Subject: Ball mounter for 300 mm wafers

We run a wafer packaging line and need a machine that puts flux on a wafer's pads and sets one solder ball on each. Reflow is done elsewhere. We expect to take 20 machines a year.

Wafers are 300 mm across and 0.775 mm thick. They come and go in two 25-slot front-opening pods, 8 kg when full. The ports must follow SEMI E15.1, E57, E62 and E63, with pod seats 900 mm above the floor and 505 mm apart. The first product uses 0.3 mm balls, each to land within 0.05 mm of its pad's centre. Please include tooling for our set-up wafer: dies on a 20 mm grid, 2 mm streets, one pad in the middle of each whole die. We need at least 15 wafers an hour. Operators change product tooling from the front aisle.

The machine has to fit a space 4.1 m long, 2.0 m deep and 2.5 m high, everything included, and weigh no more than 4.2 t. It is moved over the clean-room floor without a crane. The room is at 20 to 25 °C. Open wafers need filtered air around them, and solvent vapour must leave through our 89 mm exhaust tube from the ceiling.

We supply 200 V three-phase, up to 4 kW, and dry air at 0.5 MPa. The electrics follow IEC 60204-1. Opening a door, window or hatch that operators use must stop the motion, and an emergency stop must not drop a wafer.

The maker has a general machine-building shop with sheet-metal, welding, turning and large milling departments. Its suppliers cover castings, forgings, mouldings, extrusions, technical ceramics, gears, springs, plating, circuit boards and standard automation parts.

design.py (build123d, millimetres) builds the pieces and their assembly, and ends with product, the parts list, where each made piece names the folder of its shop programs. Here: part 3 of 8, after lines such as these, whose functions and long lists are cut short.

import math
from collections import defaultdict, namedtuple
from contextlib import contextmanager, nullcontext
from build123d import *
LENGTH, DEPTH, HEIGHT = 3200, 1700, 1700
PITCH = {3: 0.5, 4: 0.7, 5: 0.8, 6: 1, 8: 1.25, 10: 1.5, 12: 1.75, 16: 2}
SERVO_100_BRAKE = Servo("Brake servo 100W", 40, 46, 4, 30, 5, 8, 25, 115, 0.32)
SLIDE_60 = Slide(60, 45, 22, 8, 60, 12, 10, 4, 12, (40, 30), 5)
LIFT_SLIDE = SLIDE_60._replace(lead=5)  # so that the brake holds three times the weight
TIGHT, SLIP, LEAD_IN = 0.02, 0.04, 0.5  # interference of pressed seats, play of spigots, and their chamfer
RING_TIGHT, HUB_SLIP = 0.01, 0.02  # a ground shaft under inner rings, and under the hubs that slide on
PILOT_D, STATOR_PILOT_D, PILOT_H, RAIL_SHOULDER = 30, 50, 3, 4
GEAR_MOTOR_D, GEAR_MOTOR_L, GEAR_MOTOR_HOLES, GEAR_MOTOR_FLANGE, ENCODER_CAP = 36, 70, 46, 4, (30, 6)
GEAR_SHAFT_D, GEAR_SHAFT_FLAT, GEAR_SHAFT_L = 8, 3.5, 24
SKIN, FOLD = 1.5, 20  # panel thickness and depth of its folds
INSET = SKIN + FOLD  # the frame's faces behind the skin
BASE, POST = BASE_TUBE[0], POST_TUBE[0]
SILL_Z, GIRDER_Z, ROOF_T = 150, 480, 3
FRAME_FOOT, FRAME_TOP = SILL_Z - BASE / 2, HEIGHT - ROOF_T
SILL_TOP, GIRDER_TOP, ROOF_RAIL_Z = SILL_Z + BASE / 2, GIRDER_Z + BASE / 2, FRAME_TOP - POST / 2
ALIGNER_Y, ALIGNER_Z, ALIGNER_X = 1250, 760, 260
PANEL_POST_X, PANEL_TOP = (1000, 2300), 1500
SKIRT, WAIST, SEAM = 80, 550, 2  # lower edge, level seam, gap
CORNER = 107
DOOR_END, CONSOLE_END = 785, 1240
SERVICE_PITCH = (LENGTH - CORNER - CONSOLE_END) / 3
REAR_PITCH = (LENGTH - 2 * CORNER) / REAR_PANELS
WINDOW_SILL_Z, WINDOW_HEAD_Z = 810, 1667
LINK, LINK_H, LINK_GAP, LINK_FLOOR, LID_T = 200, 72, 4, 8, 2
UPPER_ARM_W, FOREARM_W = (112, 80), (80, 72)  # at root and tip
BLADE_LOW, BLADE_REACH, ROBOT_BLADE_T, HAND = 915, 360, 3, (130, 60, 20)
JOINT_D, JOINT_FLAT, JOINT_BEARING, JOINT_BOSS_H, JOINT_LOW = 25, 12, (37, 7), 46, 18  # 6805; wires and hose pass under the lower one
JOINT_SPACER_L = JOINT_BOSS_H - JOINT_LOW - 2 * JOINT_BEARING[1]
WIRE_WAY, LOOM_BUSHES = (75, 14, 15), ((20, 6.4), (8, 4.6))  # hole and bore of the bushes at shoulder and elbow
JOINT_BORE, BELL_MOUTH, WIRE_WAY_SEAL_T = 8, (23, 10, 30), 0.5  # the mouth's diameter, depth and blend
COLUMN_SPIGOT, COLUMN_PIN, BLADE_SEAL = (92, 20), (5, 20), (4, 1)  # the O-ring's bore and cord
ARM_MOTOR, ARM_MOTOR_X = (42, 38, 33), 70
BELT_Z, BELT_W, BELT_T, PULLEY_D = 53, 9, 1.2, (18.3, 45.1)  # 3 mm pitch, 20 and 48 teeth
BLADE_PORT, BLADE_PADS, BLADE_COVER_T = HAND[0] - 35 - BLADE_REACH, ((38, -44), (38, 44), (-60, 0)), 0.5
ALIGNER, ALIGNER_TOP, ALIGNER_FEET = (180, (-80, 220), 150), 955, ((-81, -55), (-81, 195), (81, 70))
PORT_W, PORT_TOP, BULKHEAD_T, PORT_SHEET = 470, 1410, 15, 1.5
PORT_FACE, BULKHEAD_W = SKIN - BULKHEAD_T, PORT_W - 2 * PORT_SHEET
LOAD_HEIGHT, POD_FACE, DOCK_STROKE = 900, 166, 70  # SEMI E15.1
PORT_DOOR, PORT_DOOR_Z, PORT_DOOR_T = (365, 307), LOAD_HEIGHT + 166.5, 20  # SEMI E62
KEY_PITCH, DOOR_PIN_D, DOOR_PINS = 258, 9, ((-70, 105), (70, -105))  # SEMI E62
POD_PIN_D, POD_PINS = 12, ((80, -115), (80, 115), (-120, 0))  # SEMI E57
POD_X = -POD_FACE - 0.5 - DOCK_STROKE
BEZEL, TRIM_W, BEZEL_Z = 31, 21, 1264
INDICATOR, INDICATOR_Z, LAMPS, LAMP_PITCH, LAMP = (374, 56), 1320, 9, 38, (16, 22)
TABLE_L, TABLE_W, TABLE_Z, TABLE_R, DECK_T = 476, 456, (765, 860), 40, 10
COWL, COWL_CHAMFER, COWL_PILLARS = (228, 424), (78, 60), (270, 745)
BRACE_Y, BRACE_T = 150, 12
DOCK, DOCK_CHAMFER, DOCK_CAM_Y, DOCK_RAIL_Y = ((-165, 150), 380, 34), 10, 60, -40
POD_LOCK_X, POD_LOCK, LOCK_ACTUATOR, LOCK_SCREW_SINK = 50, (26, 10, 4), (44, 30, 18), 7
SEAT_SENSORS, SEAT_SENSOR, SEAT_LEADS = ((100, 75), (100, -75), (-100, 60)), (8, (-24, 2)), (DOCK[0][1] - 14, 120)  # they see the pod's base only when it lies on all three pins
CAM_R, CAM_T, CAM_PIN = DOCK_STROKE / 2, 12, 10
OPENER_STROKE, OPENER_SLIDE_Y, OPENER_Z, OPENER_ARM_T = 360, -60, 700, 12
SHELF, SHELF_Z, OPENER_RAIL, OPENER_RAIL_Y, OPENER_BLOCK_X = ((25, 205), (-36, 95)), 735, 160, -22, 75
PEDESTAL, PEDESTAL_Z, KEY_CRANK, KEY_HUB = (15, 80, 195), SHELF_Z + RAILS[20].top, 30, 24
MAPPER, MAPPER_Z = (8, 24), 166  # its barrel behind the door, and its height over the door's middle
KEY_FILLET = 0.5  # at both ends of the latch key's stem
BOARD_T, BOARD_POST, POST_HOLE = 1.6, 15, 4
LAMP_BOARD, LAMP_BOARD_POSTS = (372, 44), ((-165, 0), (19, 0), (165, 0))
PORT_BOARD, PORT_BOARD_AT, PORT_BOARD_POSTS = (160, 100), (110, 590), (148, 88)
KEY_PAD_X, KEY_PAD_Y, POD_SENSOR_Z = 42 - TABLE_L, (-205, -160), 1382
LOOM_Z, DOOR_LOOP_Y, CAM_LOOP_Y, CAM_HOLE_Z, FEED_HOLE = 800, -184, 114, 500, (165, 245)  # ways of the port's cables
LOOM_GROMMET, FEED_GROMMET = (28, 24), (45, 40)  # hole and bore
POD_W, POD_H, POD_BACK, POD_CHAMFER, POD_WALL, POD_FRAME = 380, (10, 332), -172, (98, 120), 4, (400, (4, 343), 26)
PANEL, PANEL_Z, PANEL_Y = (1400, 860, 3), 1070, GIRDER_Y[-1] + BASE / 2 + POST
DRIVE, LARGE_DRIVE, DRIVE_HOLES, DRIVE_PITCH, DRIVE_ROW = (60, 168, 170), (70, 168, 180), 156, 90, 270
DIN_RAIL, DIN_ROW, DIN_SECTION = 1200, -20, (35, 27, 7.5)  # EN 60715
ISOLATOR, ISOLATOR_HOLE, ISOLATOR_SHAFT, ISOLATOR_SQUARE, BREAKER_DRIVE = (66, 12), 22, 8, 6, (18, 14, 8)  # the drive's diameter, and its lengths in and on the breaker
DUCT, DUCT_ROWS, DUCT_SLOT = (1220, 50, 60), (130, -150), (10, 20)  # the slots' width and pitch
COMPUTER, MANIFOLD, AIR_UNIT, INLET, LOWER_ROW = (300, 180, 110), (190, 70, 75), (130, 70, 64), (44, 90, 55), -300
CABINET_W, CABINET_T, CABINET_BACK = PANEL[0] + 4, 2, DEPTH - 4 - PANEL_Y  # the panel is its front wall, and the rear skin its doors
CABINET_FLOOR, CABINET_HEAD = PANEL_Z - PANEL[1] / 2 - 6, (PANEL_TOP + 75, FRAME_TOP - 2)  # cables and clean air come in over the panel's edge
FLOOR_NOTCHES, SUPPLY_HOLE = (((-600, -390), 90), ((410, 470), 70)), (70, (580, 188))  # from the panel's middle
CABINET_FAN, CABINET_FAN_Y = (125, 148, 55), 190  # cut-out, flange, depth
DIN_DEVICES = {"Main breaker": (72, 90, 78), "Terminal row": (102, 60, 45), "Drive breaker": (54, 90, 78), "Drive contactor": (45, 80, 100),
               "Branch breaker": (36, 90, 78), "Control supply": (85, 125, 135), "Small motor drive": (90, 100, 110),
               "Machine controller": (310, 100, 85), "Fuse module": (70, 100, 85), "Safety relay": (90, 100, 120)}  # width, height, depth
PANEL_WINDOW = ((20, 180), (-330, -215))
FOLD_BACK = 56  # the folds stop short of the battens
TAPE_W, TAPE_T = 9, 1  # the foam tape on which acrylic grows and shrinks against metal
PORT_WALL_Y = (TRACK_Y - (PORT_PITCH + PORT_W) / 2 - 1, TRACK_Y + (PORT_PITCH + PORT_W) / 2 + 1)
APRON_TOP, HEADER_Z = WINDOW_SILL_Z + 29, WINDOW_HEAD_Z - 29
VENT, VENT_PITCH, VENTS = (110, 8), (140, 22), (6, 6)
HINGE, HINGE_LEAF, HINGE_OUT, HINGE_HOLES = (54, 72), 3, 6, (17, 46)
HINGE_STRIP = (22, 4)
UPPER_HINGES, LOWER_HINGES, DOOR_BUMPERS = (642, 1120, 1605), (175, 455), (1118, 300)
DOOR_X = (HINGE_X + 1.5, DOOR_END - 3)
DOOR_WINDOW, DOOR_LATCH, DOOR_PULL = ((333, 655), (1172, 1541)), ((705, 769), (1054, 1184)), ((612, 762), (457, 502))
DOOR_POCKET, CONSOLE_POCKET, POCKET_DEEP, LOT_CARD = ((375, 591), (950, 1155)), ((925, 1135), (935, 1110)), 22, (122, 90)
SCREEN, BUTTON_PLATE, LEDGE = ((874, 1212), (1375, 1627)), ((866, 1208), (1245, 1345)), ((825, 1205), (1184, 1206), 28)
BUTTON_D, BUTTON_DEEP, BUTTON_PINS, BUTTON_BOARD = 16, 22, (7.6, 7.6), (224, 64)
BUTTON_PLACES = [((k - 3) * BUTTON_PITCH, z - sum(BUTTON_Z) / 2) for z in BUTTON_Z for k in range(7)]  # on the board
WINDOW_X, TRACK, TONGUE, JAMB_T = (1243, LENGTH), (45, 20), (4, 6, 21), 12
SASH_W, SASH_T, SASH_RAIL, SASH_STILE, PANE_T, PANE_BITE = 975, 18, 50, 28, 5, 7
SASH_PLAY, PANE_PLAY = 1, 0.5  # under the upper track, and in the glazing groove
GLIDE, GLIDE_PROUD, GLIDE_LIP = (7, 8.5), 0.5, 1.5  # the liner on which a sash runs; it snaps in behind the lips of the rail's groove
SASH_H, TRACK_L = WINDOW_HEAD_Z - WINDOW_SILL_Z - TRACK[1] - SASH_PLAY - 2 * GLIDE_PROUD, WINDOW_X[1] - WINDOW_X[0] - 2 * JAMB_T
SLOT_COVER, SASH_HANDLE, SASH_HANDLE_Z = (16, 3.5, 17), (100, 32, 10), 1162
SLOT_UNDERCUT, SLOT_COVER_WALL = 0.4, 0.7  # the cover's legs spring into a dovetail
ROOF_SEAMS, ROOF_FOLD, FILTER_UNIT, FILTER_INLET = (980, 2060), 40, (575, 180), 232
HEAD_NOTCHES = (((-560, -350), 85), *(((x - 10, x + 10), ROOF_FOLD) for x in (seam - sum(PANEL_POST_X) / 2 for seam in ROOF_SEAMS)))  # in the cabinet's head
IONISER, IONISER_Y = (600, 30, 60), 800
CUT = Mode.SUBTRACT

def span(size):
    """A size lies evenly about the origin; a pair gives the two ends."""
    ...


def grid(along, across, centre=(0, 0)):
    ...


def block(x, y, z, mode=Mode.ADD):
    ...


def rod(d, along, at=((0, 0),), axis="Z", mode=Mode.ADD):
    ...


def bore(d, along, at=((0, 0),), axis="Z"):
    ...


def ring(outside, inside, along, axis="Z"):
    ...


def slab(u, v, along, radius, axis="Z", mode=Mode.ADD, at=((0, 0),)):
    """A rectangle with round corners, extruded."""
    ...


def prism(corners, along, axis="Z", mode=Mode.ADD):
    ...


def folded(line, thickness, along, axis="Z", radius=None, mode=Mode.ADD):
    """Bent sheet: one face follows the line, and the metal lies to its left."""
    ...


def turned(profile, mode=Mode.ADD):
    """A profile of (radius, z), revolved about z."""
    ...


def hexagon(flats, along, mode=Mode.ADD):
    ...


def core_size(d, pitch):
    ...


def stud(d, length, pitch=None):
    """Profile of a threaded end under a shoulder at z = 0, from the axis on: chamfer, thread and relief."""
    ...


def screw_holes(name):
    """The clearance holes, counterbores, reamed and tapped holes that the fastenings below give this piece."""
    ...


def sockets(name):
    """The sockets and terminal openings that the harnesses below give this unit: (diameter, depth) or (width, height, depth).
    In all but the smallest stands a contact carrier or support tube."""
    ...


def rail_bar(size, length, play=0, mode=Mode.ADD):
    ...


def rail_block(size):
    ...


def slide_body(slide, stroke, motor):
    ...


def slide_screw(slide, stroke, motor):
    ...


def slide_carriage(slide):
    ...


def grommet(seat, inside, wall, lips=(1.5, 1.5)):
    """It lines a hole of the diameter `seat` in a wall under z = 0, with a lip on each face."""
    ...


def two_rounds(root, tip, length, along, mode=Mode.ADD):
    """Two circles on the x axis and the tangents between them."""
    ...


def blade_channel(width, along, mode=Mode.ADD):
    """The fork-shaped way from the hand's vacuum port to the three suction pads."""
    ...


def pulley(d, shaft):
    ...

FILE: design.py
def make_joint_shaft():  # hollow for wires and vacuum
    with BuildPart() as piece:
        foot, top, (mouth, deep, blend) = JOINT_LOW - 3, LINK_H + LINK_GAP, BELL_MOUTH
        seat, hub = (JOINT_D + RING_TIGHT) / 2, (JOINT_D - HUB_SLIP) / 2
        turned([(JOINT_BORE / 2, foot + deep, blend), (mouth / 2, foot), (14.3, foot), (14.3, JOINT_LOW), (seat, JOINT_LOW), (seat, JOINT_BOSS_H),
                (hub, JOINT_BOSS_H), (hub, top - LEAD_IN), (hub - LEAD_IN, top), (JOINT_BORE / 2, top)])
        block((JOINT_FLAT, JOINT_D), JOINT_D, (top - 10, top), CUT)
        screw_holes("Joint shaft")
    return piece.part


def make_wire_way_seal():  # self-adhesive film under a link's tip, which keeps belt dust from the wafers
    with BuildPart() as piece:
        two_rounds(JOINT_BEARING[0] + 13, WIRE_WAY[1] + 16, WIRE_WAY[0] - WIRE_WAY[1] / 2, (0, WIRE_WAY_SEAL_T))
    return piece.part


def make_joint_bearing_outer():
    with BuildPart() as piece:
        ring(JOINT_BEARING[0], 28.9, (0, JOINT_BEARING[1]))
    return piece.part


def make_joint_bearing_inner():
    with BuildPart() as piece:
        ring(28.8, JOINT_D, (0, JOINT_BEARING[1]))
    return piece.part


def make_joint_spacer():  # between the outer rings, which it sets back to back
    with BuildPart() as piece:
        ring(JOINT_BEARING[0] - 0.2, JOINT_BEARING[0] - 5, (0, JOINT_SPACER_L))
    return piece.part


def make_shoulder_loom_bush():
    with BuildPart() as piece:
        grommet(*LOOM_BUSHES[0], LINK_FLOOR - PILOT_H - 0.5, (1.5,))
    return piece.part


def make_elbow_loom_bush():
    with BuildPart() as piece:
        grommet(*LOOM_BUSHES[1], LINK_FLOOR - 0.5, (0.6,))
    return piece.part


def make_joint_pulley():
    with BuildPart() as piece:
        pulley(PULLEY_D[1], JOINT_D)
        ring(28.6, JOINT_D, (JOINT_BOSS_H, BELT_Z))
        ring(36, JOINT_D, (BELT_Z + BELT_W, LINK_H + LINK_GAP - 0.5))  # short of the next link: it is set against the bearings until they have no play
        screw_holes("Joint pulley")
    return piece.part


def make_motor_pulley():
    with BuildPart() as piece:
        pulley(PULLEY_D[0], 6)
        screw_holes("Motor pulley")
    return piece.part


def make_arm_belt():
    with BuildPart() as piece:
        two_rounds(PULLEY_D[0] + 2 * BELT_T, PULLEY_D[1] + 2 * BELT_T, LINK - ARM_MOTOR_X, (BELT_Z, BELT_Z + BELT_W))
        two_rounds(*PULLEY_D, LINK - ARM_MOTOR_X, (BELT_Z, BELT_Z + BELT_W), CUT)
    return piece.part


def make_arm_motor_case():
    with BuildPart() as piece:
        slab(ARM_MOTOR[0], ARM_MOTOR[0], (LINK_FLOOR, LINK_FLOOR + ARM_MOTOR[1]), 4)
        bore(6.1, (25, LINK_H))
        screw_holes("Arm motor case")
        sockets("Arm motor case")
    return piece.part


def make_arm_motor_shaft():
    with BuildPart() as piece:
        rod(6, (25.1, BELT_Z + BELT_W + 2))
        block((2.5, 4), 6, (BELT_Z - 2, LINK_H), CUT)
    return piece.part


def make_robot_hand():
    with BuildPart() as piece:
        two_rounds(FOREARM_W[1], HAND[1], HAND[0] - HAND[1] / 2, (0, HAND[2]))
        bore(core_size(3, PITCH[3]), (0, HAND[2] / 2))
        bore(4, (-3, HAND[0]), [(0, HAND[2] / 2)], "X")  # vacuum way, plugged at the tip
        bore(3, (HAND[2] / 2, HAND[2]), [(HAND[0] - 35, 0)])
        bore(BLADE_SEAL[0] + 2 * BLADE_SEAL[1], (HAND[2] - 0.75 * BLADE_SEAL[1], HAND[2]), [(HAND[0] - 35, 0)])
        screw_holes("Robot hand")
    return piece.part


def make_hose_barb():  # its barb swivels, so the wrist does not twist the hose; both parts are drawn as one
    with BuildPart() as piece:
        rod(3, (-3, 0))
        hexagon(5, (0, 3))
        rod(2, (3, 7))
        bore(1.2, (-3, 7))
    return piece.part


def make_blade_o_ring():
    with BuildPart() as piece:
        Torus(sum(BLADE_SEAL) / 2, BLADE_SEAL[1] / 2)
    return piece.part


def make_robot_blade():  # passes between the pod's shelves and the lift pins; origin under the wafer's middle
    with BuildPart() as piece:
        root = HAND[0] - 60 - BLADE_REACH
        prism([(root, -26), (-110, -26), (-70, -55), (60, -55, 6), (60, -33, 6), (-35, -33, 30), (-35, 33, 30), (60, 33, 6), (60, 55, 6), (-70, 55), (-110, 26), (root, 26)], (0, ROBOT_BLADE_T))
        slab(30, 10, (ROBOT_BLADE_T - 0.5, ROBOT_BLADE_T), 4, mode=CUT, at=BLADE_PADS)  # suction pads
        blade_channel(9, (0, BLADE_COVER_T), CUT)
        blade_channel(3, (0, 1.5), CUT)
        bore(2, (0, ROBOT_BLADE_T), BLADE_PADS)
        screw_holes("Robot blade")
    return piece.part


def make_robot_blade_cover():  # closes the blade's vacuum groove
    with BuildPart() as piece:
        blade_channel(8.6, (0, BLADE_COVER_T))
        bore(3, (0, BLADE_COVER_T), [(BLADE_PORT, 0)])
    return piece.part


def make_prealigner_body():
    with BuildPart() as piece:
        top = ALIGNER_TOP - ALIGNER_Z
        slab(ALIGNER[0] - 40, ALIGNER[1], (0, ALIGNER[2]), 8)
        block(ALIGNER[0], (ALIGNER[1][0] + 10, ALIGNER[1][1] - 10), (0, 8))
        prism([(130, ALIGNER[2]), (210, ALIGNER[2]), (210, top + 60), (130, top + 60), (130, top + 30), (175, top + 30), (175, top - 25), (130, top - 25)], 40, "X")
        bore(20.1, (ALIGNER[2] - 40, top))
        screw_holes("Prealigner body")
        sockets("Prealigner body")
    return piece.part


def make_prealigner_spindle():
    with BuildPart() as piece:
        top = ALIGNER_TOP - ALIGNER_Z
        turned([(1.5, ALIGNER[2] - 39.9), (10, ALIGNER[2] - 39.9), (10, top - 8), (28, top - 8), (28, top), (1.5, top)])
    return piece.part


# ---- Load ports and pods ----


def pod_plan(inset=0):
    side, front = POD_W / 2 - inset, POD_FACE - POD_FRAME[2]
    half = [(front, side), (POD_BACK + POD_CHAMFER[0] + inset / 2, side), (POD_BACK + inset, side - POD_CHAMFER[1] + inset / 2)]
    return half + [(x, -y) for x, y in half[::-1]]


def make_port_bulkhead():
    with BuildPart() as piece:
        block((0, BULKHEAD_T), BULKHEAD_W, (FRAME_FOOT, PORT_TOP - PORT_SHEET))
        slab(PORT_DOOR[0] + 6, PORT_DOOR[1] + 6, (0, BULKHEAD_T), 15, "X", CUT, [(0, PORT_DOOR_Z)])
        slab(OPENER_ARM_T + 6, (OPENER_Z - OPENER_STROKE - 36, OPENER_Z + 34), (0, BULKHEAD_T), 6, "X", CUT)
        bore(LOOM_GROMMET[0], (0, BULKHEAD_T), [(DOOR_LOOP_Y, LOOM_Z), (CAM_LOOP_Y, CAM_HOLE_Z)], "X")
        bore(FEED_GROMMET[0], (0, BULKHEAD_T), [FEED_HOLE], "X")
        screw_holes("Port bulkhead")
    return piece.part


def make_loom_grommet():
    with BuildPart() as piece:
        grommet(*LOOM_GROMMET, BULKHEAD_T)
    return piece.part


def make_feed_grommet():
    with BuildPart() as piece:
        grommet(*FEED_GROMMET, BULKHEAD_T)
    return piece.part


def trim_channel():
    folded([(BULKHEAD_T - 1, 0), (-BEZEL, 0), (-BEZEL, -TRIM_W), (-12, -TRIM_W)], PORT_SHEET, PORT_TOP - FRAME_FOOT)


def make_port_trim():
    with BuildPart() as piece:
        trim_channel()
        screw_holes("Port trim")
    return piece.part


def make_port_sensor_trim():
    with BuildPart() as piece:
        trim_channel()
        screw_holes("Port sensor trim")
    return piece.part


def make_port_head_cover():
    with BuildPart() as piece:
        folded([(BULKHEAD_T - 1, PORT_TOP - INDICATOR_Z), (-BEZEL, PORT_TOP - INDICATOR_Z), (-BEZEL, BEZEL_Z - INDICATOR_Z), (0, BEZEL_Z - INDICATOR_Z)], PORT_SHEET, PORT_W - 2 * TRIM_W - 1, "Y")
        slab(LAMPS * LAMP_PITCH, LAMP[1] + 14, (-BEZEL, -20), 3, "X", CUT)
        screw_holes("Port head cover")
    return piece.part


def tape_frame(across, high):
    """Four strips of foam tape, butted along the edges of a rectangle."""
    block(across, high, (0, TAPE_T))
    block(*((low + TAPE_W, top - TAPE_W) for low, top in (span(across), span(high))), (0, TAPE_T), CUT)


def make_indicator_tape():
    with BuildPart() as piece:
        tape_frame(*(size - 2 for size in INDICATOR))
    return piece.part


def make_indicator_panel():
    with BuildPart() as piece:
        slab(*INDICATOR, (0, 2), 3)
        slab(*LAMP, (0, 2), 2, mode=CUT, at=[((k - LAMPS // 2) * LAMP_PITCH, 0) for k in range(LAMPS)])
    return piece.part


def make_indicator_diffuser():
    with BuildPart() as piece:
        slab(LAMPS * LAMP_PITCH - 4, LAMP[1] + 10, (-2, 0), 2)
    return piece.part


def make_port_lamp_board():  # nine LEDs behind the windows
    with BuildPart() as piece:
        slab(*LAMP_BOARD, (0, BOARD_T), 2)
        bore(POST_HOLE, (0, BOARD_T), LAMP_BOARD_POSTS)
    return piece.part


def make_port_control_board():  # runs the port's four small motors, sensors, keys and lamps
    with BuildPart() as piece:
        slab(*PORT_BOARD, (0, BOARD_T), 2)
        bore(POST_HOLE, (0, BOARD_T), grid(*PORT_BOARD_POSTS))
    return piece.part


def make_board_post():
    with BuildPart() as piece:
        top = BOARD_POST + BOARD_T
        turned([(0, -8), (2, -8), (2, 0), (1.95, 0), (1.95, top), (2.4, top), (1.2, top + 4), (0, top + 4)])
        hexagon(7, (0, BOARD_POST))
        block(1.2, 8, (BOARD_POST - 4, top + 4), CUT)
    return piece.part


def make_pod_sensor():
    with BuildPart() as piece:
        slab(20, 60, (0, 12), 3)
        rod(9, (-PORT_SHEET, 0), [(-6.5, 0)])  # lines the hole in the trim
        bore(7.2, (-PORT_SHEET, 0), [(-6.5, 0)])
        screw_holes("Pod sensor")
        sockets("Pod sensor")
    return piece.part


def make_port_brace():
    with BuildPart() as piece:
        prism([(0, 0), (-400, 0), (-400, -25), (-135, -75, 10), (-100, -200), (0, -200)], BRACE_T, "Y")
        slab(64, 32, BRACE_T, 10, "Y", CUT, [(0, LOOM_Z + DECK_T - TABLE_Z[1])])  # cable notch
        screw_holes("Port brace")
    return piece.part


def make_port_deck():
    with BuildPart() as piece:
        side, neck, tip = TABLE_W / 2 - PORT_SHEET, PORT_W / 2 - TRIM_W - 1, PORT_SHEET - TABLE_L
        half = [(0, neck), (-BEZEL - 5, neck, 4), (-BEZEL - 5, side), (tip, side, TABLE_R - PORT_SHEET)]
        prism(half + [(x, -y, *r) for x, y, *r in half[::-1]], (-DECK_T, 0))
        slab((-8, DOCK_STROKE + 8), 16, (-DECK_T, 0), 7, mode=CUT, at=[(POD_X + x, y) for x, y in ((POD_LOCK_X, 0), SEAT_LEADS)])  # the leads of pod lock and sensors run in them
        bore(5.5, (-DECK_T, 0), [(KEY_PAD_X, y) for y in KEY_PAD_Y])
        screw_holes("Port deck")
    return piece.part


def make_port_table_skirt():
    with BuildPart() as piece:
        folded([(-BEZEL - 1, TABLE_W / 2), (-TABLE_L, TABLE_W / 2), (-TABLE_L, -TABLE_W / 2), (-BEZEL - 1, -TABLE_W / 2)], PORT_SHEET, (TABLE_Z[0] - TABLE_Z[1], 0), radius=TABLE_R - PORT_SHEET)
        screw_holes("Port table skirt")
    return piece.part


def make_port_key_pad():
    with BuildPart() as piece:
        slab(40, 16, (0, 1.2), 3)
    return piece.part


def make_port_cowl():
    with BuildPart() as piece:
        half = [(-1, COWL[1] / 2), (COWL_CHAMFER[0] - COWL[0], COWL[1] / 2), (-COWL[0], COWL[1] / 2 - COWL_CHAMFER[1])]
        folded(half + [(x, -y) for x, y in half[::-1]], PORT_SHEET, (FRAME_FOOT, TABLE_Z[0] - 1), radius=4)
        screw_holes("Port cowl")
    return piece.part


def make_cowl_pillar():
    with BuildPart() as piece:
        top = COWL[0] - PORT_SHEET
        turned([*stud(8, 12), (7.5, 0), (8, 0.5), (8, top - 0.5), (7.5, top), (0, top)])
        screw_holes("Cowl pillar")
    return piece.part


def make_cowl_knob():
    with BuildPart() as piece:
        turned([(0, -10), (2.5, -10), (2.5, 0), (16, 0), (16, 9), (13, 12), (0, 12)])
    return piece.part


def make_dock_rail():
    with BuildPart() as piece:
        rail_bar(20, OPENER_RAIL)
        screw_holes("Dock rail")
    return piece.part


def make_dock_block():
    with BuildPart() as piece:
        rail_block(20)
        screw_holes("Dock block")
    return piece.part


def make_dock_plate():
    with BuildPart() as piece:
        slab(*DOCK[:2], (-DOCK[2], 0), 30)
        chamfer(piece.edges().group_by(Axis.Z)[-1], DOCK_CHAMFER)
        slab((DOCK[0][0] + 12, DOCK[0][1] - 12), DOCK[1] - 24, (-DOCK[2], -DECK_T), 18, mode=CUT)
        slab(CAM_PIN + 0.05, (DOCK_CAM_Y - 8, DOCK_CAM_Y + CAM_R + 8), (-DECK_T, -3), 4, mode=CUT)
        bore(7, (-DECK_T, 0), [(POD_LOCK_X, 0)])
        screw_holes("Dock plate")
    return piece.part


def make_placement_sensor():
    with BuildPart() as piece:
        rod(*SEAT_SENSOR)
        hexagon(13, (-DECK_T - 4, -DECK_T))
    return piece.part


def make_pod_pin():  # kinematic coupling pin, pressed in flush with the plate's underside; SEMI E57
    with BuildPart() as piece:
        turned([(0, -DECK_T), (5.5, -DECK_T), (POD_PIN_D / 2, 1 - DECK_T), (POD_PIN_D / 2, 8.5), (1.5, 13), (0, 13)])
        fillet(piece.edges().filter_by(GeomType.CIRCLE).sort_by(Axis.Z)[-2:], 3)
    return piece.part


def make_lock_actuator_case():
    with BuildPart() as piece:
        slab(*LOCK_ACTUATOR[:2], (-LOCK_ACTUATOR[2], 0), 4)
        bore(6.1, (-12, 0))
        screw_holes("Lock actuator case")
    return piece.part


def make_lock_actuator_shaft():
    with BuildPart() as piece:
        rod(6, (-11.9, DECK_T + 8))
        block((-4, -2.5), 6, (DECK_T, DECK_T + 8), CUT)
    return piece.part


def make_pod_lock():  # turns across the slot in the pod's base
    with BuildPart() as piece:
        slab(*POD_LOCK[:2], (12, 12 + POD_LOCK[2]), 3)
        rod(12, (0.5, 12))
        bore(6, (0, 8))
        screw_holes("Pod lock")
    return piece.part


def make_cam_crank():
    with BuildPart() as piece:
        two_rounds(22, 14, CAM_R, (0, CAM_T))
        screw_holes("Cam crank")
    return piece.part


def make_cam_follower():
    with BuildPart() as piece:
        rod(CAM_PIN, (14, 22))
        rod(8, (0, 14))
        rod(5, (-8, 0))
    return piece.part


def make_opener_slide_body():
    with BuildPart() as piece:
        slide_body(LIFT_SLIDE, OPENER_STROKE, SERVO_100_BRAKE)
        screw_holes("Opener slide body")
    return piece.part


def make_opener_slide_screw():
    with BuildPart() as piece:
        slide_screw(LIFT_SLIDE, OPENER_STROKE, SERVO_100_BRAKE)
    return piece.part


def make_opener_slide_carriage():
    with BuildPart() as piece:
        slide_carriage(LIFT_SLIDE)
        screw_holes("Opener slide carriage")
    return piece.part


def make_opener_arm():  # reaches through the bulkhead's slot
    with BuildPart() as piece:
        face, side = -SLIDE_60.top, OPENER_ARM_T / 2
        prism([(face - 12, OPENER_SLIDE_Y - 24), (face, OPENER_SLIDE_Y - 24), (face, -side, 10), (SHELF[0][1], -side), (SHELF[0][1], side), (face - 12, side)], 50)
        screw_holes("Opener arm")
    return piece.part


def make_opener_shelf():
    with BuildPart() as piece:
        slab(*SHELF, (-DECK_T, 0), 6)
        screw_holes("Opener shelf")
    return piece.part


def make_opener_pedestal():
    with BuildPart() as piece:
        back = PORT_DOOR_T + PEDESTAL[0]
        prism([(PORT_DOOR_T, 0), (OPENER_BLOCK_X + 30, 0), (OPENER_BLOCK_X + 30, DECK_T), (back, DECK_T, 10), (back, PEDESTAL[2]), (PORT_DOOR_T, PEDESTAL[2])], (-48, DOCK_CAM_Y + CAM_R + 16), "Y")
        slab(CAM_PIN + 0.05, (DOCK_CAM_Y - 8, DOCK_CAM_Y + CAM_R + 8), (0, DECK_T), 4, mode=CUT, at=[(OPENER_BLOCK_X, 0)])
        screw_holes("Opener pedestal")
    return piece.part


def make_port_door():  # SEMI E62
    with BuildPart() as piece:
        slab(*PORT_DOOR, (0, PORT_DOOR_T), 12, "X")
        slab(PORT_DOOR[0] + 22, PORT_DOOR[1] + 22, (BULKHEAD_T + 0.5, PORT_DOOR_T), 20, "X")
        lug = PORT_DOOR[1] / 2 + 11
        prism([(-30, lug - 1), (30, lug - 1), (30, lug), (14, lug, 6.5), (14, lug + 12, 5), (-14, lug + 12, 5), (-14, lug, 6.5), (-30, lug)], (BULKHEAD_T + 0.5, PORT_DOOR_T), "X")
        bore(14, (0, 3), grid(KEY_PITCH, 0), "X")
        screw_holes("Port door")
    return piece.part


def make_mapping_sensor():  # counts the wafers' edges as the door sinks
    with BuildPart() as piece:
        rod(MAPPER[0], (-4.4, MAPPER[1]))
        hexagon(13, (0, 4))
    return piece.part


def make_door_pin():  # registration pin, SEMI E62
    with BuildPart() as piece:
        turned([(0, -PORT_DOOR_T), (4, -PORT_DOOR_T), (DOOR_PIN_D / 2, 1 - PORT_DOOR_T), (DOOR_PIN_D / 2, 8), (2.5, 11), (0, 11)])
    return piece.part


def make_latch_key():  # T key, SEMI E62; z points at the pod. Turned, it carries the pod's door without suction cups
    with BuildPart() as piece:
        shank = (GEAR_SHAFT_D - SLIP) / 2
        turned([(0, -31), (shank - LEAD_IN, -31), (shank, LEAD_IN - 31), (shank, -2.95), (6.5, -2.95), (6.5, -0.2), (2.5, -0.2, KEY_FILLET), (2.5, 7, KEY_FILLET), (6.5, 7), (6.5, 11), (0, 11)])
        for side in (-1, 1):
            block((2 * side, 7 * side), 14, (7, 11), CUT)
        block(8, (GEAR_SHAFT_FLAT, 5), (-31, -22), CUT)
    return piece.part


def make_key_crank():
    with BuildPart() as piece:
        two_rounds(20, 12, KEY_CRANK, (0, 6))
        rod(20, (0, KEY_HUB))
        screw_holes("Key crank")
    return piece.part


def make_key_rod():
    with BuildPart() as piece:
        slab(KEY_PITCH + 14, 14, (0, 3), 6)
        screw_holes("Key rod")
    return piece.part


def make_key_rod_pivot():
    with BuildPart() as piece:
        turned([(0, -5), (2, -5), (2, 0), (2.97, 0), (2.97, 3.4), (5, 3.4), (5, 6.4), (0, 6.4)])
        hexagon(3, (4, 6.4), CUT)
    return piece.part


def make_key_motor_mount():
    with BuildPart() as piece:
        slab(GEAR_MOTOR_HOLES + 12, (-12, 40), (0, 36), 4)
        block(70, (-12, 24), (0, 26), CUT)
        screw_holes("Key motor mount")
    return piece.part


def make_pod_shell():
    with BuildPart() as piece:
        front = POD_FACE - POD_FRAME[2]
        prism(pod_plan(), POD_H)
        prism(pod_plan(POD_WALL), (24, POD_H[1] - POD_WALL), mode=CUT)
        slab((-140, 110), 280, (4, POD_H[0]), 70)
        slab(POD_LOCK[0] + 2, 13, (0, 12), 3, mode=CUT, at=[(POD_LOCK_X, 0)])
        bore(POD_LOCK[0] + 4, (11.8, 18), [(POD_LOCK_X, 0)])
        for x, y in POD_PINS:  # radial V grooves, SEMI E57
            with Locations(Pos(x, y, 14.48) * Rot(0, 0, math.degrees(math.atan2(y, x))) * Rot(45, 0, 0)):
                Box(60, 30, 30, align=(Align.CENTER, Align.MAX, Align.MAX), mode=CUT)
        for side in (-1, 1):
            comb = [(side * y, 44 + 10 * k + dz) for k in range(25) for y, dz in ((153, -2), (130, -2), (130, 0), (153, 0))]
            prism([(side * 187, 42), *comb[1:-1], (side * 187, 284)], (-30, 40), "X")
            rod(9, (side * POD_W / 2, side * (POD_W / 2 + 2)), [*grid((-50, 64), (36, 320)), *[(front - 8, z) for z in (36, 178, 320)]], "Y")  # screw heads
    return piece.part


def make_pod_frame():
    with BuildPart() as piece:
        slab(*POD_FRAME[:2], (POD_FACE - POD_FRAME[2], POD_FACE), 22, "X")
        slab(PORT_DOOR[0] + 0.2, PORT_DOOR[1] + 0.2, (POD_FACE - POD_FRAME[2], POD_FACE), 12, "X", CUT, [(0, PORT_DOOR_Z - LOAD_HEIGHT)])
        for side in (-1, 1):  # side rails with the slanting grips
            prism([(POD_FACE - 20, 12), (POD_FACE - 20, 24), (0, 24), (0, 172), (55, 198), (49, 212), (-54, 164), (-48, 150), (-16, 164), (-16, 24), (-70, 24), (-70, 12)], (side * POD_W / 2, side * (POD_W / 2 + 8)), "Y")
    return piece.part


def make_pod_door():
    with BuildPart() as piece:
        middle = PORT_DOOR_Z - LOAD_HEIGHT
        slab(*PORT_DOOR, (POD_FACE - POD_FRAME[2], POD_FACE), 12, "X", at=[(0, middle)])
        slab(5.3, 14, (POD_FACE - 6, POD_FACE), 0.5, "X", CUT, grid(KEY_PITCH, 0, (0, middle)))
        bore(16, (POD_FACE - 13, POD_FACE - 6), grid(KEY_PITCH, 0, (0, middle)), "X")
        bore(9.4, (POD_FACE - 13, POD_FACE), [(y, middle + z) for y, z in DOOR_PINS], "X")
    return piece.part


# ---- Control panel ----


def flanged_case(size):
    block(*size[:2], (0, 3))
    slab(size[0], size[1] - 24, (0, size[2]), 2)


def rail_device(name):
    width, high, deep = DIN_DEVICES[name]
    block(width, high, (2, 0.75 * deep))
    block(width, 45, (2, deep))
    block(width, DIN_SECTION[0], (DIN_SECTION[2] - 1, DIN_SECTION[2]), CUT)
    block(width, DIN_SECTION[0] - 1, (0, DIN_SECTION[2]), CUT)
    if name == "Main breaker":
        bore(BREAKER_DRIVE[0] + 0.1, (deep - BREAKER_DRIVE[1], deep))
        bore(BREAKER_DRIVE[0] + 4.1, (deep - BREAKER_DRIVE[1], deep - 2.9))
    elif name.endswith("breaker"):
        block(width - 8, (2, 10), (deep, deep + 10))  # its lever
    sockets(name)


def make_mounting_panel():
    with BuildPart() as piece:
        folded([(PANEL[1] / 2, 25), (PANEL[1] / 2, 0), (-PANEL[1] / 2, 0), (-PANEL[1] / 2, 25)], PANEL[2], PANEL[0], "X")
        slab(*PANEL_WINDOW, (-PANEL[2], 0), 20, mode=CUT)
        screw_holes("Mounting panel")
    return piece.part


def make_cabinet_side():
    with BuildPart() as piece:
        foot, neck, low, under = DEPTH - INSET - BASE - PANEL_Y, DEPTH - INSET - POST - 2 - PANEL_Y, CABINET_FLOOR - 10, FRAME_TOP - POST
        prism([(0, low), (foot, low), (foot, GIRDER_TOP), (CABINET_BACK, GIRDER_TOP), (CABINET_BACK, under), (neck, under), (neck, CABINET_HEAD[1]), (0, CABINET_HEAD[1])], CABINET_T, "X")
    return piece.part

def make_cabinet_floor():
    with BuildPart() as piece:
        sheet = (-CABINET_T, 0)
        block(CABINET_W, (0, CABINET_BACK), sheet)
        for x, deep in FLOOR_NOTCHES:
            slab(x, 2 * deep, sheet, 10, mode=CUT)
        slab(POST + 6, 2 * FOLD, sheet, 2, mode=CUT, at=[(CORNER + k * REAR_PITCH - sum(PANEL_POST_X) / 2, CABINET_BACK) for k in (1, 2)])
        bore(SUPPLY_HOLE[0], sheet, SUPPLY_HOLE[1:])
        slab(CABINET_FAN[0], CABINET_FAN[0], sheet, 2, mode=CUT, at=[(0, CABINET_FAN_Y)])
    return piece.part


def make_cabinet_head():
    with BuildPart() as piece:
        block(CABINET_W, (0, CABINET_T), CABINET_HEAD)
        for x, deep in HEAD_NOTCHES:
            slab(x, 2 * deep, (0, CABINET_T), 5, "Y", CUT, [(0, CABINET_HEAD[1])])
    return piece.part


def make_cabinet_fan():  # draws the cabinet's air down and away from the wafers
    with BuildPart() as piece:
        cut_out, flange, deep = CABINET_FAN
        slab(flange, flange, (0, 6), 6)
        slab(cut_out - 0.6, cut_out - 0.6, (-deep, 0), 4)
        prism([(side * (cut_out / 2 + out), z) for side, out, z in ((-1, 0.5, -CABINET_T), (-1, -0.5, -10), (1, -0.5, -10), (1, 0.5, -CABINET_T))], 12, "Y")  # barbs
        slab(100, 7, (-deep, 6), 3, mode=CUT, at=[(0, 11 * k) for k in range(-4, 5)])
    return piece.part


def make_panel_edge_grommet():
    with BuildPart() as piece:
        for more, along, mode in ((4, (-PANEL[2] - 1, -PANEL[2]), Mode.ADD), (0, (-PANEL[2], 0), Mode.ADD), (4, (0, 1), Mode.ADD), (-3, (-PANEL[2] - 1, 1), CUT)):
            slab(*extent(PANEL_WINDOW, more), along, 20 + more / 2, mode=mode, at=[middle(PANEL_WINDOW)])
    return piece.part


def make_twin_servo_drive():
    with BuildPart() as piece:
        flanged_case(DRIVE)
        screw_holes("Twin servo drive")
        sockets("Twin servo drive")
    return piece.part


def make_stage_servo_drive():
    with BuildPart() as piece:
        flanged_case(LARGE_DRIVE)
        screw_holes("Stage servo drive")
        sockets("Stage servo drive")
    return piece.part


def make_din_rail():
    with BuildPart() as piece:
        brim, crown, high = DIN_SECTION[0] / 2, DIN_SECTION[1] / 2, DIN_SECTION[2]
        half = [(crown, 0), (crown, high - 1), (brim, high - 1), (brim, high), (crown - 1, high), (crown - 1, 1)]
        prism(half + [(-y, z) for y, z in half[::-1]], DIN_RAIL, "X")
        screw_holes("DIN rail")
    return piece.part


def make_main_breaker():
    with BuildPart() as piece:
        rail_device("Main breaker")
    return piece.part


def make_main_breaker_drive():  # its cone leads the isolator's square shaft in
    with BuildPart() as piece:
        d, inside, proud = BREAKER_DRIVE
        turned([(0, -inside), (d / 2 + 2, -inside), (d / 2 + 2, -3), (d / 2, -3), (d / 2, proud), (d / 2 - 1, proud), (0, 0)])
        block(ISOLATOR_SQUARE + 0.1, ISOLATOR_SQUARE + 0.1, (2 - inside, proud), CUT)
    return piece.part


def make_isolator_plate():
    with BuildPart() as piece:
        side, high = ISOLATOR
        slab(side, side, (0, high), 6)
        rod(ISOLATOR_HOLE, (-10, 0))
        prism([(-11.6, -SKIN), (-10.6, -8), (10.6, -8), (11.6, -SKIN)], 4, "Y")  # barbs
        prism([(-2, 14), (14, -2), (28, -2), (28, 28), (-2, 28)], (high - 3, high), mode=CUT)  # a quarter turn between stops
        bore(ISOLATOR_SHAFT + 0.1, (-10, high))
    return piece.part


def make_isolator_handle():
    with BuildPart() as piece:
        face, reach = ISOLATOR[1] + 0.1, DEPTH - PANEL_Y - PANEL[2] - DIN_DEVICES["Main breaker"][2] + 10
        rod(56, (face, face + 5))
        slab(62, 14, (face + 5, face + 24), 6)
        bore(8, 14, [(22, face + 14)], "Y")  # for a padlock
        rod(4, (face - 2.5, face), [(22, 0)])
        rod(ISOLATOR_SHAFT, (-14, face))
        block(ISOLATOR_SQUARE, ISOLATOR_SQUARE, (-reach, -14))
        rod(ISOLATOR_SHAFT + 6, (-14, -10.1))
    return piece.part


def make_drive_breaker():
    with BuildPart() as piece:
        rail_device("Drive breaker")
    return piece.part


def make_branch_breaker():
    with BuildPart() as piece:
        rail_device("Branch breaker")
    return piece.part


def make_drive_contactor():
    with BuildPart() as piece:
        rail_device("Drive contactor")
    return piece.part


def make_safety_relay():
    with BuildPart() as piece:
        rail_device("Safety relay")
    return piece.part


def make_control_supply():
    with BuildPart() as piece:
        rail_device("Control supply")
    return piece.part


def make_fuse_module():
    with BuildPart() as piece:
        rail_device("Fuse module")
    return piece.part


def make_machine_controller():
    with BuildPart() as piece:
        rail_device("Machine controller")
    return piece.part


def make_small_motor_drive():
    with BuildPart() as piece:
        rail_device("Small motor drive")
    return piece.part


def make_terminal_row():
    with BuildPart() as piece:
        rail_device("Terminal row")
    return piece.part


def make_wire_duct():
    with BuildPart() as piece:
        block(*DUCT[:2], (0, DUCT[2]))
        block(DUCT[0], DUCT[1] - 4, (2, DUCT[2]), CUT)
        for side in (-1, 1):  # grooves for the cover
            block(DUCT[0], (side * (DUCT[1] / 2 - 0.6), side * DUCT[1]), (DUCT[2] - 4, DUCT[2] - 2), CUT)
        with GridLocations(DUCT_SLOT[1], 0, DUCT[0] // DUCT_SLOT[1], 1):
            block(DUCT_SLOT[0], DUCT[1], (6, DUCT[2]), CUT)
        screw_holes("Wire duct")
    return piece.part


def make_duct_cover():
    with BuildPart() as piece:
        side = DUCT[1] / 2
        half = [(side + 1, 1.5), (side + 1, -4), (side, -4), (side - 0.5, -2), (side, -2), (side, 0)]
        prism(half + [(-y, z) for y, z in half[::-1]], DUCT[0], "X")
    return piece.part


def make_vision_computer():
    with BuildPart() as piece:
        flanged_case(COMPUTER)
        screw_holes("Vision computer")
        sockets("Vision computer")
    return piece.part


def make_valve_manifold():
    with BuildPart() as piece:
        flanged_case(MANIFOLD)
        screw_holes("Valve manifold")
        sockets("Valve manifold")
    return piece.part


def make_air_service_unit():
    with BuildPart() as piece:
        flanged_case(AIR_UNIT)
        rod(40, (-115, 0), [(35, 36)], "Y")  # filter bowl
        rod(32, (0, 70), grid(70, 0, (0, 36)), "Y")  # knobs
        rod(40, (0, AIR_UNIT[2] + 20), [(35, 0)])  # gauge
        screw_holes("Air service unit")
        sockets("Air service unit")
    return piece.part


def make_supply_inlet():
    with BuildPart() as piece:
        flanged_case(INLET)
        slab(28, 46, (INLET[2] - 16, INLET[2]), 3, mode=CUT)
        slab(20, 38, (0, INLET[2] - 1), 2)  # contact carrier
        screw_holes("Supply inlet")
        sockets("Supply inlet")
    return piece.part


# ---- Skin, doors and windows ----


def middle(area):
    return tuple(sum(ends) / 2 for ends in area[:2])


def extent(area, more=0):
    return tuple(ends[1] - ends[0] + more for ends in area[:2])


def skin_panel(width, z, folds=(0, 1)):
    """A wall panel that is centred on its width, with its lower and upper edges folded in between the battens."""
    width -= SEAM
    low, high = z[0] + SEAM / 2 * (z[0] > SKIRT), z[1] - SEAM / 2 * (z[1] < HEIGHT)
    block(width, (low, high), (-SKIN, 0))
    for k in folds:
        edge, inward = ((low, 4 * SKIN), (high, -4 * SKIN))[k]
        block(width - 2 * FOLD_BACK + 4, (edge, edge + inward), (-SKIN, 0), CUT)  # bend reliefs
        folded([(edge + inward, 0), (edge, 0), (edge, -FOLD)][::1 - 2 * k], SKIN, width - 2 * FOLD_BACK, "X")


def cut_out(area, more=0, radius=4, shift=0):
    slab(*extent(area, more), (-SKIN, 0), radius, mode=CUT, at=[(middle(area)[0] - shift, middle(area)[1])])


def door_tray(z):
    """A door with all four edges folded in, and open corners."""
    (x0, x1), (z0, z1), corner = DOOR_X, z, 2 * SKIN + 0.5
    folded([(z1, -FOLD), (z1, 0), (z0, 0), (z0, -FOLD)], SKIN, (x0 + corner, x1 - corner), "X")
    folded([(x1, -FOLD), (x1, 0), (x0, 0), (x0, -FOLD)], SKIN, (z0 + corner, z1 - corner), "Y")


def hinge_leaf(side):
    """One leaf of a butt hinge whose pin lies along y; the fixed leaf has the outer knuckles and the pin."""
    third = HINGE[1] / 3
    block((side * 1.5, side * HINGE[0] / 2), HINGE[1], (-HINGE_OUT, HINGE_LEAF - HINGE_OUT))
    rod(10, HINGE[1], axis="Y")
    if side < 0:
        bore(10.4, third + 0.2, axis="Y")
        rod(5, HINGE[1], axis="Y")
    else:
        for end in (-1, 1):
            bore(10.4, (end * third / 2, end * HINGE[1]), axis="Y")
        bore(5.1, HINGE[1], axis="Y")


def hinge_strip(hinges):
    slab(HINGE_STRIP[0], (hinges[0] - HINGE[1] / 2, hinges[-1] + HINGE[1] / 2), (-HINGE_STRIP[1], 0), 2)


def wall_pocket(area):
    width, high = extent(area)
    slab(width, high, (0, 2), 4)
    block(width - 40, (-high / 2 + 6, high / 2 - 40), (0, POCKET_DEEP))
    block(width - 44, (-high / 2 + 8, high), (2, POCKET_DEEP - 2), CUT)


def lit_button():
    turned([(0, -16), (8, -16), (8, 0), (11, 0), (11, 5), (9, 5), (9, 9), (7.5, 10), (0, 10)])


def console_button():
    """It snaps into the plate, and stands on the board by two contact pins and two lamp pins."""
    lit_button()
    rod(BUTTON_D, (-BUTTON_DEEP, 0))
    prism([(-8.4, -3), (-7.6, -9), (7.6, -9), (8.4, -3)], 4, "Y")
    rod(1, (-BUTTON_DEEP - 3, 0), grid(*BUTTON_PINS))


def roof_sheet(x, folds):
    block(x, DEPTH - 2 * INSET, (-ROOF_T, 0))
    for k in folds:
        inward, length = (4 - 8 * k) * ROOF_T, DEPTH - 2 * (INSET + FOLD_BACK)
        block((x[k], x[k] + inward), length + 5, (-ROOF_T, 0), CUT)
        folded([(x[k] + inward, 0), (x[k], 0), (x[k], -ROOF_FOLD)][::1 - 2 * k], ROOF_T, length, "Y")


def roof_hole(d, x, y):
    bore(d, (-ROOF_T, 0), [(x, y - DEPTH / 2)])


def corner_strip():
    folded([(CORNER - 1, 0), (0, 0), (0, -FOLD)], SKIN, HEIGHT - SKIRT, "Y")


def vented_panel():
    """The clean air leaves by its slots."""
    skin_panel(REAR_PITCH, (SKIRT, HEIGHT))
    slab(*VENT, (-SKIN, 0), 3.9, mode=CUT, at=[((i - (VENTS[0] - 1) / 2) * VENT_PITCH[0], 260 + k * VENT_PITCH[1]) for i in range(VENTS[0]) for k in range(VENTS[1])])


def make_corner_panel():
    with BuildPart() as piece:
        corner_strip()
        screw_holes("Corner panel")
    return piece.part


def make_hinge_corner_panel():
    with BuildPart() as piece:
        corner_strip()
        screw_holes("Hinge corner panel")
    return piece.part


def make_console_panel():
    with BuildPart() as piece:
        centre = (DOOR_END + CONSOLE_END) / 2
        skin_panel(CONSOLE_END - DOOR_END, (WAIST, HEIGHT))
        cut_out(SCREEN, -20, 2, centre)
        cut_out(BUTTON_PLATE, -28, shift=centre)
        screw_holes("Console panel")
    return piece.part


def make_console_lower_panel():
    with BuildPart() as piece:
        skin_panel(CONSOLE_END - DOOR_END, (SKIRT, WAIST))
        screw_holes("Console lower panel")
    return piece.part


def make_service_panel():
    with BuildPart() as piece:
        skin_panel(SERVICE_PITCH, (SKIRT, WAIST))
        screw_holes("Service panel")
    return piece.part


def make_apron_panel():
    with BuildPart() as piece:
        skin_panel(3 * SERVICE_PITCH, (WAIST, APRON_TOP), (1,))
        screw_holes("Apron panel")
    return piece.part


def make_header_panel():
    with BuildPart() as piece:
        skin_panel(3 * SERVICE_PITCH, (HEADER_Z, HEIGHT), (1,))
        screw_holes("Header panel")
    return piece.part


def make_rear_panel():
    with BuildPart() as piece:
        vented_panel()
        screw_holes("Rear panel")
    return piece.part


def make_isolator_panel():
    with BuildPart() as piece:
        vented_panel()
        screw_holes("Isolator panel")
    return piece.part


def make_end_panel():
    with BuildPart() as piece:
        skin_panel(DEPTH / 2 - FOLD - 0.5, (SKIRT, HEIGHT))
        screw_holes("End panel")
    return piece.part


def make_port_wall_head():
    with BuildPart() as piece:
        skin_panel(DEPTH - 2 * FOLD - 2, (PORT_TOP + 3, HEIGHT), ())
        screw_holes("Port wall head")
    return piece.part


def make_port_wall_strip():
    with BuildPart() as piece:
        skin_panel(PORT_WALL_Y[0] - FOLD - 1, (SKIRT, PORT_TOP + 3), ())
        screw_holes("Port wall strip")
    return piece.part


def make_port_wall_panel():
    with BuildPart() as piece:
        skin_panel(DEPTH - FOLD - 1 - PORT_WALL_Y[1], (SKIRT, PORT_TOP + 3), (0,))
        screw_holes("Port wall panel")
    return piece.part


def make_loader_door():
    with BuildPart() as piece:
        door_tray((WAIST + SEAM / 2, HEIGHT))
        cut_out(DOOR_WINDOW, radius=10)
        cut_out(DOOR_LATCH, -12)
        screw_holes("Loader door")
    return piece.part


def make_lower_loader_door():
    with BuildPart() as piece:
        door_tray((SKIRT, WAIST - SEAM / 2))
        cut_out(DOOR_PULL, -12)
        screw_holes("Lower loader door")
    return piece.part


def make_door_pane():
    with BuildPart() as piece:
        slab(*extent(DOOR_WINDOW, 36), (-PANE_T, 0), 10)
    return piece.part


def make_door_pane_tape():
    with BuildPart() as piece:
        tape_frame(*extent(DOOR_WINDOW, 28))
    return piece.part


def make_hinge_strip():  # spot welded inside the door
    with BuildPart() as piece:
        hinge_strip(UPPER_HINGES)
        screw_holes("Hinge strip")
    return piece.part


def make_lower_hinge_strip():  # spot welded inside the door
    with BuildPart() as piece:
        hinge_strip(LOWER_HINGES)
        screw_holes("Lower hinge strip")
    return piece.part


def make_door_hinge_fixed_leaf():
    with BuildPart() as piece:
        hinge_leaf(-1)
        screw_holes("Door hinge fixed leaf")
    return piece.part


def make_door_hinge_moving_leaf():
    with BuildPart() as piece:
        hinge_leaf(1)
        screw_holes("Door hinge moving leaf")
    return piece.part


def make_door_bumper():
    with BuildPart() as piece:
        turned([(0, 0), (6, 0), (5, 2 * HINGE_OUT), (0, 2 * HINGE_OUT)])
    return piece.part


def make_door_latch():
    with BuildPart() as piece:
        flush_pull(DOOR_LATCH)
    return piece.part


def make_door_pull():
    with BuildPart() as piece:
        flush_pull(DOOR_PULL)
    return piece.part


def flush_pull(area):
    slab(*extent(area), (0, 2.5), 5)
    slab(*extent(area, -12.2), (-16, 0), 4)
    block(*(0.5 * size if size == max(extent(area)) else size - 11 for size in extent(area)), (-SKIN - 3, -SKIN))  # barbs
    slab(*extent(area, -20), (-13, 3), 4, mode=CUT)


def make_door_switch():
    with BuildPart() as piece:
        slab(50, 24, (0, 10), 3)
        screw_holes("Door switch")
    return piece.part


def make_door_magnet():
    with BuildPart() as piece:
        slab(50, 24, (0, 10), 3)
    return piece.part


def make_guard_switch():
    with BuildPart() as piece:
        slab(50, 20, (0, 10), 3)
        screw_holes("Guard switch")
    return piece.part


def make_guard_tag():
    with BuildPart() as piece:
        rod(20, (0, 2))
    return piece.part


def make_ioniser_bar():
    with BuildPart() as piece:
        slab(*IONISER[:2], (-IONISER[2], 0), 4)
        rod(12, (-IONISER[2] - 10, -IONISER[2]), [(55 * (k - 4.5), 0) for k in range(10)])
        screw_holes("Ioniser bar")
        sockets("Ioniser bar")
    return piece.part


def make_door_pocket_tape():
    with BuildPart() as piece:
        tape_frame(*extent(DOOR_POCKET, -36))
    return piece.part


def make_door_pocket():
    with BuildPart() as piece:
        wall_pocket(DOOR_POCKET)
    return piece.part


def make_lot_card():
    with BuildPart() as piece:
        block(*LOT_CARD, (0, 0.4))
    return piece.part


def make_console_pocket_tape():
    with BuildPart() as piece:
        tape_frame(*extent(CONSOLE_POCKET, -36))
    return piece.part


def make_console_pocket():
    with BuildPart() as piece:
        wall_pocket(CONSOLE_POCKET)
        rod(9, (2, 4.5), grid(*extent(CONSOLE_POCKET, -20)))  # caps
        screw_holes("Console pocket")
    return piece.part


def make_touch_pad():
    with BuildPart() as piece:
        slab(120, 50, (0, 12), 8)
    return piece.part


def make_cord_grommet():
    with BuildPart() as piece:
        turned([(2.1, -SKIN - 2), (5.5, -SKIN - 2), (5.5, -SKIN), (4, -SKIN), (4, TAPE_T + 2), (5.5, TAPE_T + 2), (5.5, TAPE_T + 4), (2.1, TAPE_T + 4)])
    return piece.part


def make_monitor_bezel():
    with BuildPart() as piece:
        slab(*extent(SCREEN), (0, 3), 3)
        slab(*extent(SCREEN, -20.2), (-45, 0), 2)
        block(200, extent(SCREEN, -19)[1], (-SKIN - 4, -SKIN))  # spring clips
        block(*extent(SCREEN, -23), (1, 3), CUT)
        sockets("Monitor bezel")
    return piece.part


def make_monitor_glass():
    with BuildPart() as piece:
        block(*extent(SCREEN, -26), (1, 2.5))
    return piece.part


def make_button_plate():
    with BuildPart() as piece:
        slab(*extent(BUTTON_PLATE), (0, 3), 4)
        screw_holes("Button plate")
    return piece.part


def make_green_button():
    with BuildPart() as piece:
        console_button()
    return piece.part


def make_amber_button():
    with BuildPart() as piece:
        console_button()
    return piece.part


def make_red_button():
    with BuildPart() as piece:
        console_button()
    return piece.part


def make_white_button():
    with BuildPart() as piece:
        console_button()
    return piece.part


def make_button_board():
    with BuildPart() as piece:
        slab(*BUTTON_BOARD, (0, BOARD_T), 2)
        bore(1.3, (0, BOARD_T), [pin for place in BUTTON_PLACES for pin in grid(*BUTTON_PINS, place)])
    return piece.part


def make_stop_button_head():
    with BuildPart() as piece:
        turned([(0, -16), (11, -16), (11, 0), (15, 0), (15, 11), (11, 11), (11, 20), (20, 22), (20, 32), (15, 37), (0, 39)])
    return piece.part


def make_stop_contact_block():
    with BuildPart() as piece:
        slab(30, 38, (-45, 0), 5)
        screw_holes("Stop contact block")
        sockets("Stop contact block")
    return piece.part


def make_stop_guard():
    with BuildPart() as piece:
        turned([(11.2, 0), (34, 0), (39, 42), (36.5, 42), (32, 2), (11.2, 2)])
        slab(44, (12, 60), 90, 10, "X", CUT)
    return piece.part


def make_stop_collar():
    with BuildPart() as piece:
        ring(60, 22.4, (0, 2))
    return piece.part


def make_console_ledge():
    with BuildPart() as piece:
        high = extent(LEDGE)[1]
        folded([(high, 0), (0, 0), (0, LEDGE[2]), (0.6 * high, LEDGE[2])][::-1], SKIN, extent(LEDGE)[0], "X")
    return piece.part


def make_stylus():
    with BuildPart() as piece:
        rod(12, 150, axis="X")
        fillet(piece.edges().filter_by(GeomType.CIRCLE), 4)
    return piece.part


def make_window_track():  # a tongue for each sash
    with BuildPart() as piece:
        block(TRACK_L, TRACK[1], (0, TRACK[0]))
        for z in span(TONGUE[2]):
            block(TRACK_L, (0, TRACK[1] / 2 + TONGUE[1]), tuple(TRACK[0] / 2 + z + side for side in span(TONGUE[0])))
        screw_holes("Window track")
    return piece.part


def make_window_jamb():
    with BuildPart() as piece:
        block(JAMB_T, WINDOW_HEAD_Z - WINDOW_SILL_Z + TRACK[1], (0, TRACK[0]))
        screw_holes("Window jamb")
    return piece.part


def dovetail(middle_y, top, inset=0):
    """The section of the slot for a cover strip, or of the strip's hollow."""
    mouth, floor = SLOT_COVER[0] / 2 - inset, top - SLOT_COVER[1]
    return [(middle_y - mouth, top - inset), (middle_y - mouth - SLOT_UNDERCUT, floor), (middle_y + mouth + SLOT_UNDERCUT, floor), (middle_y + mouth, top - inset)]


def make_sash_rail():  # y runs from the track to the pane
    with BuildPart() as piece:
        block(SASH_W, (0, SASH_RAIL), SASH_T)
        block(SASH_W, (0, GLIDE[1]), GLIDE[0], CUT)
        block(SASH_W, (GLIDE_LIP, GLIDE[1]), GLIDE[0] + 2 * SLOT_UNDERCUT, CUT)
        block(SASH_W, (SASH_RAIL - PANE_BITE - 1, SASH_RAIL), PANE_T + PANE_PLAY, CUT)
        prism(dovetail(SLOT_COVER[2], SASH_T / 2), SASH_W, "X", CUT)
        screw_holes("Sash rail")
    return piece.part
